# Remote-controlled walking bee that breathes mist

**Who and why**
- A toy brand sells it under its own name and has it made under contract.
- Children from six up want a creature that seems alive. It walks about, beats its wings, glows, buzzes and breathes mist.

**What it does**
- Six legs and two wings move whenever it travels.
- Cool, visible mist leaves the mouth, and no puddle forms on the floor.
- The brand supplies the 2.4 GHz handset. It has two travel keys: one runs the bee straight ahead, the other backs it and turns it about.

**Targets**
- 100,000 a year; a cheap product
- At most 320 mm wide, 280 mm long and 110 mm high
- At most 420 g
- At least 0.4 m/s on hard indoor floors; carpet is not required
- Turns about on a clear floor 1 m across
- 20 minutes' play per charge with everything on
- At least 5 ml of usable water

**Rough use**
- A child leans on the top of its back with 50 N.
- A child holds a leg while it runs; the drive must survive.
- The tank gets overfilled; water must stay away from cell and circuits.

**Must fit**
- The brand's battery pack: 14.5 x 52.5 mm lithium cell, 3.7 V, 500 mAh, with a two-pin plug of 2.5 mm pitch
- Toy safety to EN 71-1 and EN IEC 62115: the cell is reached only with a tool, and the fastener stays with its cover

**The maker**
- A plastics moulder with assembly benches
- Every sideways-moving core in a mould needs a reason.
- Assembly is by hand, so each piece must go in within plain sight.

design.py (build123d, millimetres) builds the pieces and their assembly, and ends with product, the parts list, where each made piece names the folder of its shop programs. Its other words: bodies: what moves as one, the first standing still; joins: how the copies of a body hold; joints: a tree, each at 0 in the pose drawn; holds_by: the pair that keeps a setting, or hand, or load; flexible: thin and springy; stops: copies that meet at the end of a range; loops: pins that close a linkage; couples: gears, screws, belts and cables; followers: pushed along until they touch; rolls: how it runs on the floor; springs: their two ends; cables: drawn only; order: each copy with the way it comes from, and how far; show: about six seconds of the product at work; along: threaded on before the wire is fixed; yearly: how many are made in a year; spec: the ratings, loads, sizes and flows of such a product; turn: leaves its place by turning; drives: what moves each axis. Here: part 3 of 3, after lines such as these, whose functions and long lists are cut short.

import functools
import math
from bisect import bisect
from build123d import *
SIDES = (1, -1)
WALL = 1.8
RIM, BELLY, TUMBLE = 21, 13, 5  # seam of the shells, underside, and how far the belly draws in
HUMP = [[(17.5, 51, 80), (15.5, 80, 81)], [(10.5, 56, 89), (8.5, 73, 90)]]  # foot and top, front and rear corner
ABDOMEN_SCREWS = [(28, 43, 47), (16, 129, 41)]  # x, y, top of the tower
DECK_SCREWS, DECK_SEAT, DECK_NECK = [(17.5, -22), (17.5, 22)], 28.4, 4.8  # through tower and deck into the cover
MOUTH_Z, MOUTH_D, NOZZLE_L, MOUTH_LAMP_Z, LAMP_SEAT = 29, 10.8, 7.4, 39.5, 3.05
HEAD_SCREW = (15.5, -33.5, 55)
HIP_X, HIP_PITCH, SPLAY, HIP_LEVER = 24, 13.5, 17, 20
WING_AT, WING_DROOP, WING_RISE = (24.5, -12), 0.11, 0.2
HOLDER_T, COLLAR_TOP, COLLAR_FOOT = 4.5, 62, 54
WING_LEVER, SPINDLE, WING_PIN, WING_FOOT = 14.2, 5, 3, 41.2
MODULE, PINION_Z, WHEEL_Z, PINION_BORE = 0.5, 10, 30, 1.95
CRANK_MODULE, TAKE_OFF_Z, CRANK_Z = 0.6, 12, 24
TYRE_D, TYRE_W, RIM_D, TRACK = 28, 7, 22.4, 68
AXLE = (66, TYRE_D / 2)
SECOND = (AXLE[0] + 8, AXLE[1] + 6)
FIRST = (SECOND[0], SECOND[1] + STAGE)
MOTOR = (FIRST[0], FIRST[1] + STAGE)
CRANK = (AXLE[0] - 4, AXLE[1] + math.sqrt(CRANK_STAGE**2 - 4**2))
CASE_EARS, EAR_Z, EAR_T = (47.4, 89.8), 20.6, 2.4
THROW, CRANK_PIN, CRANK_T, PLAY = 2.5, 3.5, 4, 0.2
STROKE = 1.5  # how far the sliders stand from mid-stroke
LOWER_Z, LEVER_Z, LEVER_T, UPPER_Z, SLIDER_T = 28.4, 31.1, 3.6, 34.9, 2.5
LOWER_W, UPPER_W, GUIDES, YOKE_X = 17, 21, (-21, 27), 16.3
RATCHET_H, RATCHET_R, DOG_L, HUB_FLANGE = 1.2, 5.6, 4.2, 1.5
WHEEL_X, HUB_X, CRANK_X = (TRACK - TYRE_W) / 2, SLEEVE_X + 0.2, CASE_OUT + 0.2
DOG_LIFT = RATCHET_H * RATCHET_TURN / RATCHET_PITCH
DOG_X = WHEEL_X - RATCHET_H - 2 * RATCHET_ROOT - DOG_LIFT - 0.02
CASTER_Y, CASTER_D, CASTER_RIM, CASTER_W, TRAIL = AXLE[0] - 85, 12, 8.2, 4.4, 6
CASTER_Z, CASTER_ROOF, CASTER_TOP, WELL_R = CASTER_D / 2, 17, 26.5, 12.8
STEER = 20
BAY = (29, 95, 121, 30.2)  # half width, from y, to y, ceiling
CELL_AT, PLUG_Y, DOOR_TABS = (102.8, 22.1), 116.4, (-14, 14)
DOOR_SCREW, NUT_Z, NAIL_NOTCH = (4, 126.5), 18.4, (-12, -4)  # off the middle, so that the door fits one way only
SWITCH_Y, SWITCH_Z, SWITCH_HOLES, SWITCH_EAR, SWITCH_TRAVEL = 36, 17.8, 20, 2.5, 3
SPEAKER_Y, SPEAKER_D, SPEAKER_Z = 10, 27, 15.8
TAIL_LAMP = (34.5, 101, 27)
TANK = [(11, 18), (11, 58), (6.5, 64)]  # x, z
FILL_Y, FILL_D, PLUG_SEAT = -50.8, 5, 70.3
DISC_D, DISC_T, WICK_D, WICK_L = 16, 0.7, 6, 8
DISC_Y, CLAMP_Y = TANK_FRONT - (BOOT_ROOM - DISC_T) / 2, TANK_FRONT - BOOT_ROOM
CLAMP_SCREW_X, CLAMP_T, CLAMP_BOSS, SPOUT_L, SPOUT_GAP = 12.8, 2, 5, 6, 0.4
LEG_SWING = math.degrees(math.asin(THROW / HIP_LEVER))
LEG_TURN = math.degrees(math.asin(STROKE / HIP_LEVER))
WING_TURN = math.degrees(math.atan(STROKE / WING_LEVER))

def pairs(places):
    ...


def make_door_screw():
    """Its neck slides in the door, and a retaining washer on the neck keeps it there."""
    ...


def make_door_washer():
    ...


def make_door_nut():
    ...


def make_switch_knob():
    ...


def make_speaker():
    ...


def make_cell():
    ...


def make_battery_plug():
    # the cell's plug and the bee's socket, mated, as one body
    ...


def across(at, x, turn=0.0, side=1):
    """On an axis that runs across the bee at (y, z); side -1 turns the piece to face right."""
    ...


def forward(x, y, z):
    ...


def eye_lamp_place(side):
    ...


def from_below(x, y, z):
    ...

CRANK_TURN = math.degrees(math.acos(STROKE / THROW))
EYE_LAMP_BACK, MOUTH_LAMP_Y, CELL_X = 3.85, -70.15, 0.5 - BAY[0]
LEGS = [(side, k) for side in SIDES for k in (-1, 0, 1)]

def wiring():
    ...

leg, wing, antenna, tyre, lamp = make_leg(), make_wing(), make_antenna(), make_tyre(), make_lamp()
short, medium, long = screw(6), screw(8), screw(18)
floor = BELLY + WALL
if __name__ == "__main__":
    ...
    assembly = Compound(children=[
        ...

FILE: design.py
        Pos(SWITCH_TRAVEL / 2, SWITCH_Y, SWITCH_Z) * make_switch_knob(),  # Switch knob-1
        *[Pos(side * SWITCH_HOLES / 2, SWITCH_Y, SWITCH_Z + SWITCH_EAR + 0.5) * short for side in SIDES],  # Switch screw
        Pos(0, SPEAKER_Y, SPEAKER_Z) * make_speaker(),  # Speaker-1
        across(CELL_AT, CELL_X) * make_cell(),  # Cell-1
        Pos(0, PLUG_Y, floor) * make_battery_plug(),  # Battery plug-1
        *[eye_lamp_place(side) * lamp for side in SIDES],  # Eye lamp
        forward(0, MOUTH_LAMP_Y, MOUTH_LAMP_Z) * lamp,  # Mouth lamp-1
        *[Plane((x, y - 1.05, z), (1, 0, 0), (0, 1, 0)).location * lamp for x, y, z in pairs([TAIL_LAMP])],  # Tail lamp
        *[Pos(0, y, EAR_Z + EAR_T) * medium for y in CASE_EARS],  # Mount screw
        *[from_below(*at, DECK_SEAT) * long for at in pairs(DECK_SCREWS)],  # Deck screw
        *[from_below(x, y, z - WALL) * medium for x, y, z in pairs([*ABDOMEN_SCREWS, HEAD_SCREW])],  # Shell screw
        from_below(*DOOR_SCREW, BELLY) * make_door_screw(),  # Door screw-1
        Pos(*DOOR_SCREW, floor + 0.05) * make_door_washer(),  # Door washer-1
        Pos(*DOOR_SCREW, NUT_Z) * make_door_nut(),  # Door nut-1
    ])


def made(names, material, finish, **more):
    return {name: {"folder": name.lower().replace(" ", "_").replace("-", "_"), "material": material, "finish": finish, **more} for name in names}


def copies(name, count, first=1):
    return [f"{name}-{n}" for n in range(first, count + 1)]


def put(names, way, travel):
    return {"put": [names] if isinstance(names, str) else names, "from": list(way), "travel": travel}


def hinge(name, moves, at, axis, on="frame", **more):
    return {"name": name, "type": "hinge", "on": on, "moves": moves, "at": list(at), "axis": list(axis), **more}


GOLD, BLACK, RED, WHITE, POM = "#e2a824 paint", "black plastic", "#ff2400 clear", "white plastic", "acetal (POM)"
X, Y, Z, UNDER, RIGHT, FRONT = (1, 0, 0), (0, 1, 0), (0, 0, 1), (0, 0, -1), (-1, 0, 0), (0, -1, 0)
LEG_NAMES = [f"{hand} {place} leg" for hand in ("left", "right") for place in ("front", "middle", "rear")]
HIP_NAMES = ["Right-bent hip-1", "Middle hip-1", "Left-bent hip-1", "Left-bent hip-2", "Middle hip-2", "Right-bent hip-2"]
HANDS = (("Left", 1, 1), ("Right", -1, 2))
MOTOR_NAME, SWITCH_NAME = "130 brushed motor 3-4.5 V, 1 mN m at 9000 rpm, 0.6 A, knurled 2 mm shaft", "slide switch SPDT 3 A with red knob"
WING_SWING = math.degrees(math.atan(THROW / WING_LEVER))

product = {
    "name": "Remote-controlled spray bee",
    "yearly": 100000,
    "pieces": {
        **made(["Abdomen", "Jaw", "Thorax cover", "Sting"], "ABS", GOLD),
        **made(["Chassis", "Head", "Hip plate", "Antenna", "Battery door", "Leg", "Middle hip", "Left-bent hip", "Right-bent hip", "Mouth nozzle"], "ABS", BLACK),
        **made(["Left wing holder", "Right wing holder", "Left wing clamp", "Right wing clamp", "Drive wheel", "Ratchet wheel", "Disc clamp"], "ABS", BLACK),
        **made(["Gearbox right", "Gearbox left", "Tank", "Tank lid"], "ABS", "light grey plastic"),
        **made(["Left eye", "Right eye", "Left flank lens", "Right flank lens"], "PC", RED),
        **made(["Compound gear", "Crank gear", "Ratchet dog", "Wing lever", "Lower slider", "Upper slider"], POM, WHITE),
        **made(["Pinion", "Axle gear", "Clutch hub", "Ratchet hub", "Crank"], POM, WHITE),
        **made(["Caster fork", "Caster wheel"], POM, BLACK),
        **made(["Wing"], "PET", "clear", flexible=True),
        **made(["Tyre", "Caster tyre"], "TPE", "black rubber"),
        **made(["Fill plug"], "silicone", "black rubber"),
        **made(["Disc gasket"], "silicone", "white rubber"),
        **made(["Axle", "Crank shaft"], "bolt steel 23MnB4", "nickel"),
        **made(["Caster pin", "Caster spindle"], "cold-heading steel C10C", "nickel"),
        **made(["Clutch spring", "Ratchet spring"], "spring steel", "steel"),
        **made(["Wick spring"], "stainless steel 304", "stainless steel"),
        **made(["Main board"], "FR4", "green"),
        "Switch screw": {"bought": "TAPPING 2.3x6"},
        **{f"{name} screw": {"bought": "TAPPING 2.3x8"} for name in ("Leg", "Clamp", "Tank", "Board", "Mount", "Shell")},
        **{f"{name} screw": {"bought": "TAPPING 2.3x18"} for name in ("Gearbox", "Deck")},
        "Door screw": {"bought": "captive pan head screw M2.5 x 8 with a 1.9 neck", "finish": "zinc steel", "material": "steel", "grams": 0.4, "threads": [{"male": True, "d": 2.5, "pitch": 0.45, "from": [0, 0, -5], "to": [0, 0, -8]}]},
        "Axle clip": {"bought": "DIN6799 1.9"},
        "Door washer": {"bought": "polyamide retaining washer for M2.5, 2.05 x 5 x 0.8", "finish": WHITE, "material": "PA6", "grams": 0.02, "flexible": True},
        "Door nut": {"bought": "ISO4032 M2.5"},
        "Gear pin": {"bought": "ISO2338 2x22"},
        "Filler ring": {"bought": "ORING 7x1.5"},
        "Eye lamp": {"bought": "LED 3", "finish": "red plastic"},
        "Tail lamp": {"bought": "LED 3", "finish": "red plastic"},
        "Mouth lamp": {"bought": "LED 3", "finish": "#d060e0 plastic"},
        "Motor": {"bought": MOTOR_NAME, "finish": "zinc steel", "material": "steel", "grams": 12},
        "Motor rotor": {"bought": MOTOR_NAME, "finish": "steel", "material": "steel", "grams": 6},
        "Switch": {"bought": SWITCH_NAME, "finish": "blackened steel", "material": "steel", "grams": 1.2},
        "Switch knob": {"bought": SWITCH_NAME, "finish": "red plastic", "material": "PA6", "grams": 0.1},
        "Speaker": {"bought": "speaker 27 mm 8 ohm 0.25 W", "finish": "zinc steel", "material": "steel", "grams": 5},
        "Cell": {"bought": "14500 lithium cell 3.7 V 500 mAh with protection board and thermistor", "finish": "#8fd060 plastic", "material": "PVC", "grams": 20},
        "Battery plug": {"bought": "SM 2-pin plug and socket, 2.5 mm, 3 A", "finish": BLACK, "material": "PA6", "grams": 1.2},
        "Mist disc": {"bought": "piezo mist disc 16 mm 113 kHz 1.5 W", "finish": "stainless steel", "material": "stainless steel", "grams": 0.7},
        "Wick": {"bought": "fibre wick 6 x 8", "finish": "white felt", "material": "felt", "grams": 0.1},
    },
    "bodies": {
        "frame": ["Chassis-1"],
        "rotor": ["Motor rotor-1", "Pinion-1"],
        "first gear": ["Compound gear-1"],
        "second gear": ["Compound gear-2"],
        "axle": ["Axle-1", "Axle gear-1", "Drive wheel-1", "Tyre-2", "Ratchet hub-1", "Ratchet spring-1", "Axle clip-1"],
        "dog": ["Ratchet dog-1"],
        "ratchet wheel": ["Ratchet wheel-1", "Tyre-1"],
        "crank": ["Crank shaft-1", "Crank gear-1", "Clutch hub-1", "Clutch spring-1", "Crank-1", "Crank-2"],
        "lower slider": ["Lower slider-1"],
        "upper slider": ["Upper slider-1"],
        **{name: [hip, f"Leg-{n}", f"Leg screw-{n}"] for n, (name, hip) in enumerate(zip(LEG_NAMES, HIP_NAMES), 1)},
        **{f"{hand.lower()} wing": [f"{hand} wing holder-1", f"{hand} wing clamp-1", f"Wing-{n}", f"Wing lever-{n}"] for hand, _, n in HANDS},
        "fork": ["Caster fork-1", "Caster pin-1", "Caster spindle-1"],
        "free wheel": ["Caster wheel-1", "Caster tyre-1"],
        "knob": ["Switch knob-1"],
    },
    "joins": [
        ["Pinion-1", "Motor rotor-1", "press"],
        *[[name, "Axle-1", "press"] for name in ("Axle gear-1", "Drive wheel-1", "Ratchet hub-1")],
        *[[name, "Crank shaft-1", "press"] for name in ("Clutch hub-1", "Crank-1", "Crank-2")],
        ["Tyre-1", "Ratchet wheel-1", "press"],
        ["Tyre-2", "Drive wheel-1", "press"],
        ["Caster tyre-1", "Caster wheel-1", "press"],
        *[[name, "Caster fork-1", "press"] for name in ("Caster pin-1", "Caster spindle-1")],
        *[[f"{hand} wing holder-1", f"Wing lever-{n}", "press"] for hand, _, n in HANDS],
        *[[name, "Abdomen-1", "glue"] for name in ("Left flank lens-1", "Right flank lens-1", "Sting-1")],
        ["Door nut-1", "Chassis-1", "press"],
        *[[f"{hand} wing clamp-1", f"{hand} wing holder-1", "glue"] for hand, *_ in HANDS],
        *[[name, "Head-1", "glue"] for name in ("Left eye-1", "Right eye-1", *copies("Antenna", 2), *copies("Eye lamp", 2), "Mouth lamp-1", "Mouth nozzle-1")],
        *[[name, "Chassis-1", "glue"] for name in copies("Tail lamp", 2)],
        ["Speaker-1", "Chassis-1", "glue"],
        ["Tank lid-1", "Tank-1", "weld"],
        ["Fill plug-1", "Tank-1", "press"],
    ],
    "joints": [
        hinge("axle", "axle", (0, *AXLE), X),
        hinge("second gear", "second gear", (0, *SECOND), X),
        hinge("first gear", "first gear", (0, *FIRST), X),
        hinge("motor", "rotor", (0, *MOTOR), X),
        hinge("crank", "crank", (0, *CRANK), X),
        # the dog drives the left wheel forward only; in reverse that wheel is the inner one of the ring, and may lag
        hinge("ratchet", "ratchet wheel", (TRACK / 2, *AXLE), X, on="axle"),
        {"name": "dog", "type": "slide", "on": "axle", "moves": "dog", "at": [DOG_X, *AXLE], "axis": X, "range": [DOG_LIFT - RATCHET_H - 0.1, DOG_LIFT]},
        {"name": "lower slider", "type": "slide", "on": "frame", "moves": "lower slider", "at": [0, 0, LOWER_Z + 1], "axis": Y, "range": [-THROW - STROKE, THROW - STROKE]},
        {"name": "upper slider", "type": "slide", "on": "frame", "moves": "upper slider", "at": [0, 0, UPPER_Z + 1], "axis": Y, "range": [STROKE - THROW, STROKE + THROW]},
        *[hinge(name, name, (side * HIP_X, k * HIP_PITCH, LEVER_Z), (0, 0, side if k else -side), range=[-LEG_SWING - LEG_TURN, LEG_SWING - LEG_TURN]) for name, (side, k) in zip(LEG_NAMES, LEGS)],
        *[hinge(f"{hand.lower()} wing", f"{hand.lower()} wing", (side * WING_AT[0], WING_AT[1], COLLAR_TOP), (0, 0, side), range=[-WING_SWING - WING_TURN, WING_SWING - WING_TURN]) for hand, side, _ in HANDS],
        hinge("swivel", "fork", (0, CASTER_Y, CASTER_ROOF), Z, range=[STEER - 180, STEER]),
        hinge("free wheel", "free wheel", (0, CASTER_Y + TRAIL, CASTER_Z), X, on="fork"),
        {"name": "switch", "type": "slide", "on": "frame", "moves": "knob", "at": [0, SWITCH_Y, SWITCH_Z], "axis": X, "range": [-SWITCH_TRAVEL, 0], "holds_by": ["Switch knob-1", "Switch-1"]},
    ],
    "stops": [{"joint": "switch", "at": at, "between": ["Switch knob-1", "Switch-1"]} for at in (-SWITCH_TRAVEL, 0)]
    + [{"joint": "swivel", "at": at, "between": ["Caster fork-1", "Chassis-1"]} for at in (STEER - 180, STEER)],
    "couples": [
        {"follows": "second gear", "drive": "axle", "ratio": -WHEEL_Z / PINION_Z, "between": ["Compound gear-2", "Axle gear-1"]},
        {"follows": "first gear", "drive": "second gear", "ratio": -WHEEL_Z / PINION_Z, "between": ["Compound gear-1", "Compound gear-2"]},
        {"follows": "motor", "drive": "first gear", "ratio": -WHEEL_Z / PINION_Z, "between": ["Pinion-1", "Compound gear-1"]},
        {"follows": "crank", "drive": "axle", "ratio": -TAKE_OFF_Z / CRANK_Z, "between": ["Crank gear-1", "Axle gear-1"]},
    ],
    "loops": [
        *[{"between": [name, "crank"], "type": "slot", "at": list((across(CRANK, side * (YOKE_X + 1), CRANK_TURN + 90 + 90 * side) * Pos(THROW, 0)).position), "axis": X, "along": Z} for name, side in (("upper slider", 1), ("lower slider", -1))],
        *[{"between": ["upper slider" if k else "lower slider", name], "type": "slot", "at": [side * (HIP_X - math.sqrt(HIP_LEVER**2 - STROKE**2)), k * HIP_PITCH + (-STROKE if k else STROKE), (UPPER_Z if k else LOWER_Z) + SLIDER_T / 2], "axis": Z, "along": X} for name, (side, k) in zip(LEG_NAMES, LEGS)],
        *[{"between": [f"{hand.lower()} wing", "upper slider"], "type": "slot", "at": [side * (WING_AT[0] - WING_LEVER), WING_AT[1] - STROKE, WING_FOOT + 1.5], "axis": Z, "along": list(Vector(side * WING_LEVER, STROKE).normalized())} for hand, side, _ in HANDS],
    ],
    "followers": [{"joint": "dog", "between": ["Ratchet dog-1", "Ratchet wheel-1"], "toward": 1}],
    "springs": [{"copy": "Ratchet spring-1", "from": ["axle", [HUB_X + HUB_FLANGE, *AXLE]], "to": ["dog", [DOG_X - DOG_L, *AXLE]]}],
    # on the straight both tyres turn with the axle
    "rolls": {"along": FRONT, "wheels": [["axle", "Tyre-2"], ["axle", "Tyre-1"], ["free wheel", "Caster tyre-1"]], "driven_by": "axle"},
    "drives": [{"joint": "axle", "by": ["Motor-1", "Motor rotor-1"], "rated": 0.02, "peak": 0.07, "speed": 1980, "brake": False}],
    # VBAT: 14500 cell, 3.7 V, through the SM plug, the belly switch (the only stop) and a 1.5 A resettable fuse; 1.2 A running, 2.2 A with the motor stalled.
    # 3V0: regulator on the board, 30 mA, for the radio and the controller, which stops the motor when the signal is lost.
    # Motor: H-bridge and a 0.75 A resettable fuse of its own, 0.6 A running, 1.6 A stalled, 1.2 mm pair.
    # Mist disc: MOSFET, 1 A choke and 1.9 A tuning coil, 0.43 A for 1.4 W; by a shunt the controller tunes to the disc, and cuts a dry or broken one off; 0.8 mm pair.
    # Speaker: controller and a MOSFET; eye, mouth and tail lamps: transistors and resistors, 10 mA each; 0.8 mm pairs. There are no brakes or encoders.
    "cables": wiring(),
    "order": [
        {"group": "motor", "steps": [{"put": ["Motor-1", "Motor rotor-1"]}, put("Pinion-1", X, 12)]},
        {"group": "crank shaft", "steps": [{"put": ["Crank shaft-1"]}, put("Clutch spring-1", X, 28), put("Crank gear-1", X, 16), put("Clutch hub-1", X, 14)]},
        {"group": "left wheel", "steps": [{"put": ["Ratchet wheel-1"]}, put("Tyre-1", X, 12)]},
        {"group": "right wheel", "steps": [{"put": ["Drive wheel-1"]}, put("Tyre-2", RIGHT, 12)]},
        {"group": "axle", "steps": [{"put": ["Axle-1"]}, put("Axle gear-1", RIGHT, 50)]},
        {"group": "gearbox", "steps": [
            {"put": ["Gearbox right-1"]}, put("@motor", X, 45), put(copies("Gear pin", 2), X, 16),
            put("Compound gear-1", X, 24), put("Compound gear-2", X, 20), put("@axle", X, 52), put("@crank shaft", X, 56),
            put("Gearbox left-1", X, 45), put(copies("Gearbox screw", 3), X, 22), put("Crank-1", X, 8), put("Crank-2", RIGHT, 8),
            put("Ratchet hub-1", X, 24), put("Ratchet spring-1", X, 22), put("Ratchet dog-1", X, 16), put("@left wheel", X, 12), {"put": ["Axle clip-1"], "path": [[0, -3.5, 0], [6, 0, 0]]},
            put("@right wheel", RIGHT, 14), {"put": ["Lower slider-1"], "path": [[-3.5, 0, 0], [0, -35, 0]]}]},
        {"group": "free wheel", "steps": [{"put": ["Caster wheel-1"]}, put("Caster tyre-1", X, 8)]},
        {"group": "caster", "steps": [{"put": ["Caster fork-1"]}, put("@free wheel", UNDER, 14), put("Caster pin-1", X, 12)]},
        {"group": "disc", "steps": [{"put": ["Mist disc-1"]}, put("Disc gasket-1", Y, 6)]},
        # the tank is welded empty, and the rest goes in from its front
        {"group": "mist unit", "steps": [
            {"put": ["Tank-1"]}, put("Tank lid-1", Y, 6), put("Wick spring-1", FRONT, 20), put("Wick-1", FRONT, 14),
            put("@disc", FRONT, 8), put("Disc clamp-1", FRONT, 6), put(copies("Clamp screw", 2), FRONT, 16), put("Filler ring-1", Z, 8)]},
        *[{"group": name, "steps": [{"put": [hip]}, put(f"Leg-{n}", Z, 12), put(f"Leg screw-{n}", UNDER, 18)]} for n, (name, hip) in enumerate(zip(LEG_NAMES, HIP_NAMES), 1)],
        *[{"group": f"{hand} wing", "steps": [{"put": [f"{hand} wing holder-1"]}, put(f"Wing-{n}", UNDER, 22), put(f"{hand} wing clamp-1", UNDER, 24)]} for hand, _, n in HANDS],
        {"group": "head", "steps": [
            {"put": ["Head-1"]},
            *[{"put": [f"Eye lamp-{n}"], "path": [[-side * 8, 0, 0], [0, 0, -40]]} for _, side, n in HANDS], {"put": ["Mouth lamp-1"], "path": [[0, 8, 0], [0, 0, -26]]},
            put("Left eye-1", X, 20), put("Right eye-1", RIGHT, 20), put(copies("Antenna", 2), Z, 14), put("Mouth nozzle-1", FRONT, 16)]},
        {"group": "abdomen", "steps": [{"put": ["Abdomen-1"]}, put(["Left flank lens-1", "Right flank lens-1", "Sting-1"], UNDER, 24)]},
        {"put": ["Chassis-1"]},
        put("@caster", UNDER, 20), put("Caster spindle-1", Z, 45),
        put(["Switch-1", "Switch knob-1"], Z, 45), put(copies("Switch screw", 2), Z, 40), put("Speaker-1", Z, 45), put(copies("Tail lamp", 2), Z, 30),
        put("Jaw-1", Z, 40), put("@gearbox", Z, 50), put(copies("Mount screw", 2), Z, 45),
        # the battery lead's board plug goes up through its window, and is plugged in while the body is open
        put("Battery plug-1", UNDER, 25), put("Main board-1", Z, 25), put(copies("Board screw", 2), Z, 25),
        # each pin meets its slot in plain view, and the deck's holes show the hip posts
        *[put(f"@{name}", Z, 35) for name in LEG_NAMES], put("Upper slider-1", Z, 35), put("Hip plate-1", Z, 25), put(copies("Wing lever", 2), Z, 20),
        # the leads of disc and head are laid on the open deck, between its fences, before the cover goes on
        put("@mist unit", Z, 45), put(copies("Tank screw", 2), Z, 52),
        put("@head", Z, 55), put(copies("Shell screw", 6, 5), UNDER, 50), put("Fill plug-1", Z, 14),
        put("Thorax cover-1", Z, 55), put(copies("Deck screw", 4), UNDER, 45),
        # the nut goes in past the board's edge, and the abdomen shuts it in before the bee is turned over again
        {"put": ["Door nut-1"], "path": [[0, 0, 8], [0, 3, 0], [0, 0, 30]]},

        put("@abdomen", Z, 50), put(copies("Shell screw", 4), UNDER, 50),
        *[put(f"@{hand} wing", Z, 20) for hand, *_ in HANDS],
        # belly up: the screw is driven through the washer, which from then on rides on its neck
        put(["Cell-1", "Door washer-1"], UNDER, 25),
        {"put": ["Battery door-1"], "turn": {"at": [0, BAY[1] - 2, BELLY], "axis": X, "angle": -25}, "path": [[0, 3, -1.4], [0, 0, -10]]},
        put("Door screw-1", UNDER, 14),
    ],
    "show": [
        {"light": True, "seconds": 0.5},
        {"move": {"axle": 1800}, "seconds": 4, "steady": True},
        {"move": {"axle": 1500, "swivel": STEER - 180}, "seconds": 1},
        {"move": {"axle": 1860, "swivel": 0}, "seconds": 1},
    ],
    "spec": {
        "size": [280, 250, 95],
        "grams": 330,
        "volts": 3.7, "watts": 4.5, "run_hours": 0.33,
        "loads": [{"on": "Abdomen-1", "newtons": 50, "way": UNDER, "at": [0, HUMP[1][1][1] - 10, HUMP[1][1][2]]}],  # a child leans on it
        # from the filler neck to the back of the wick, then as mist from the disc to the mouth
        "flows": [
            {"of": "water", "bar": 0, "in": [0, FILL_Y, TANK[-1][1] - 2], "out": [0, DISC_Y + WICK_L + 1, MOUTH_Z], "bore": 1},
            {"of": "air", "bar": 0, "in": [0, DISC_Y - 2, MOUTH_Z], "out": [0, CLAMP_Y - SPOUT_L - NOZZLE_L + 0.7, MOUTH_Z], "bore": 6},
        ],
    },
}
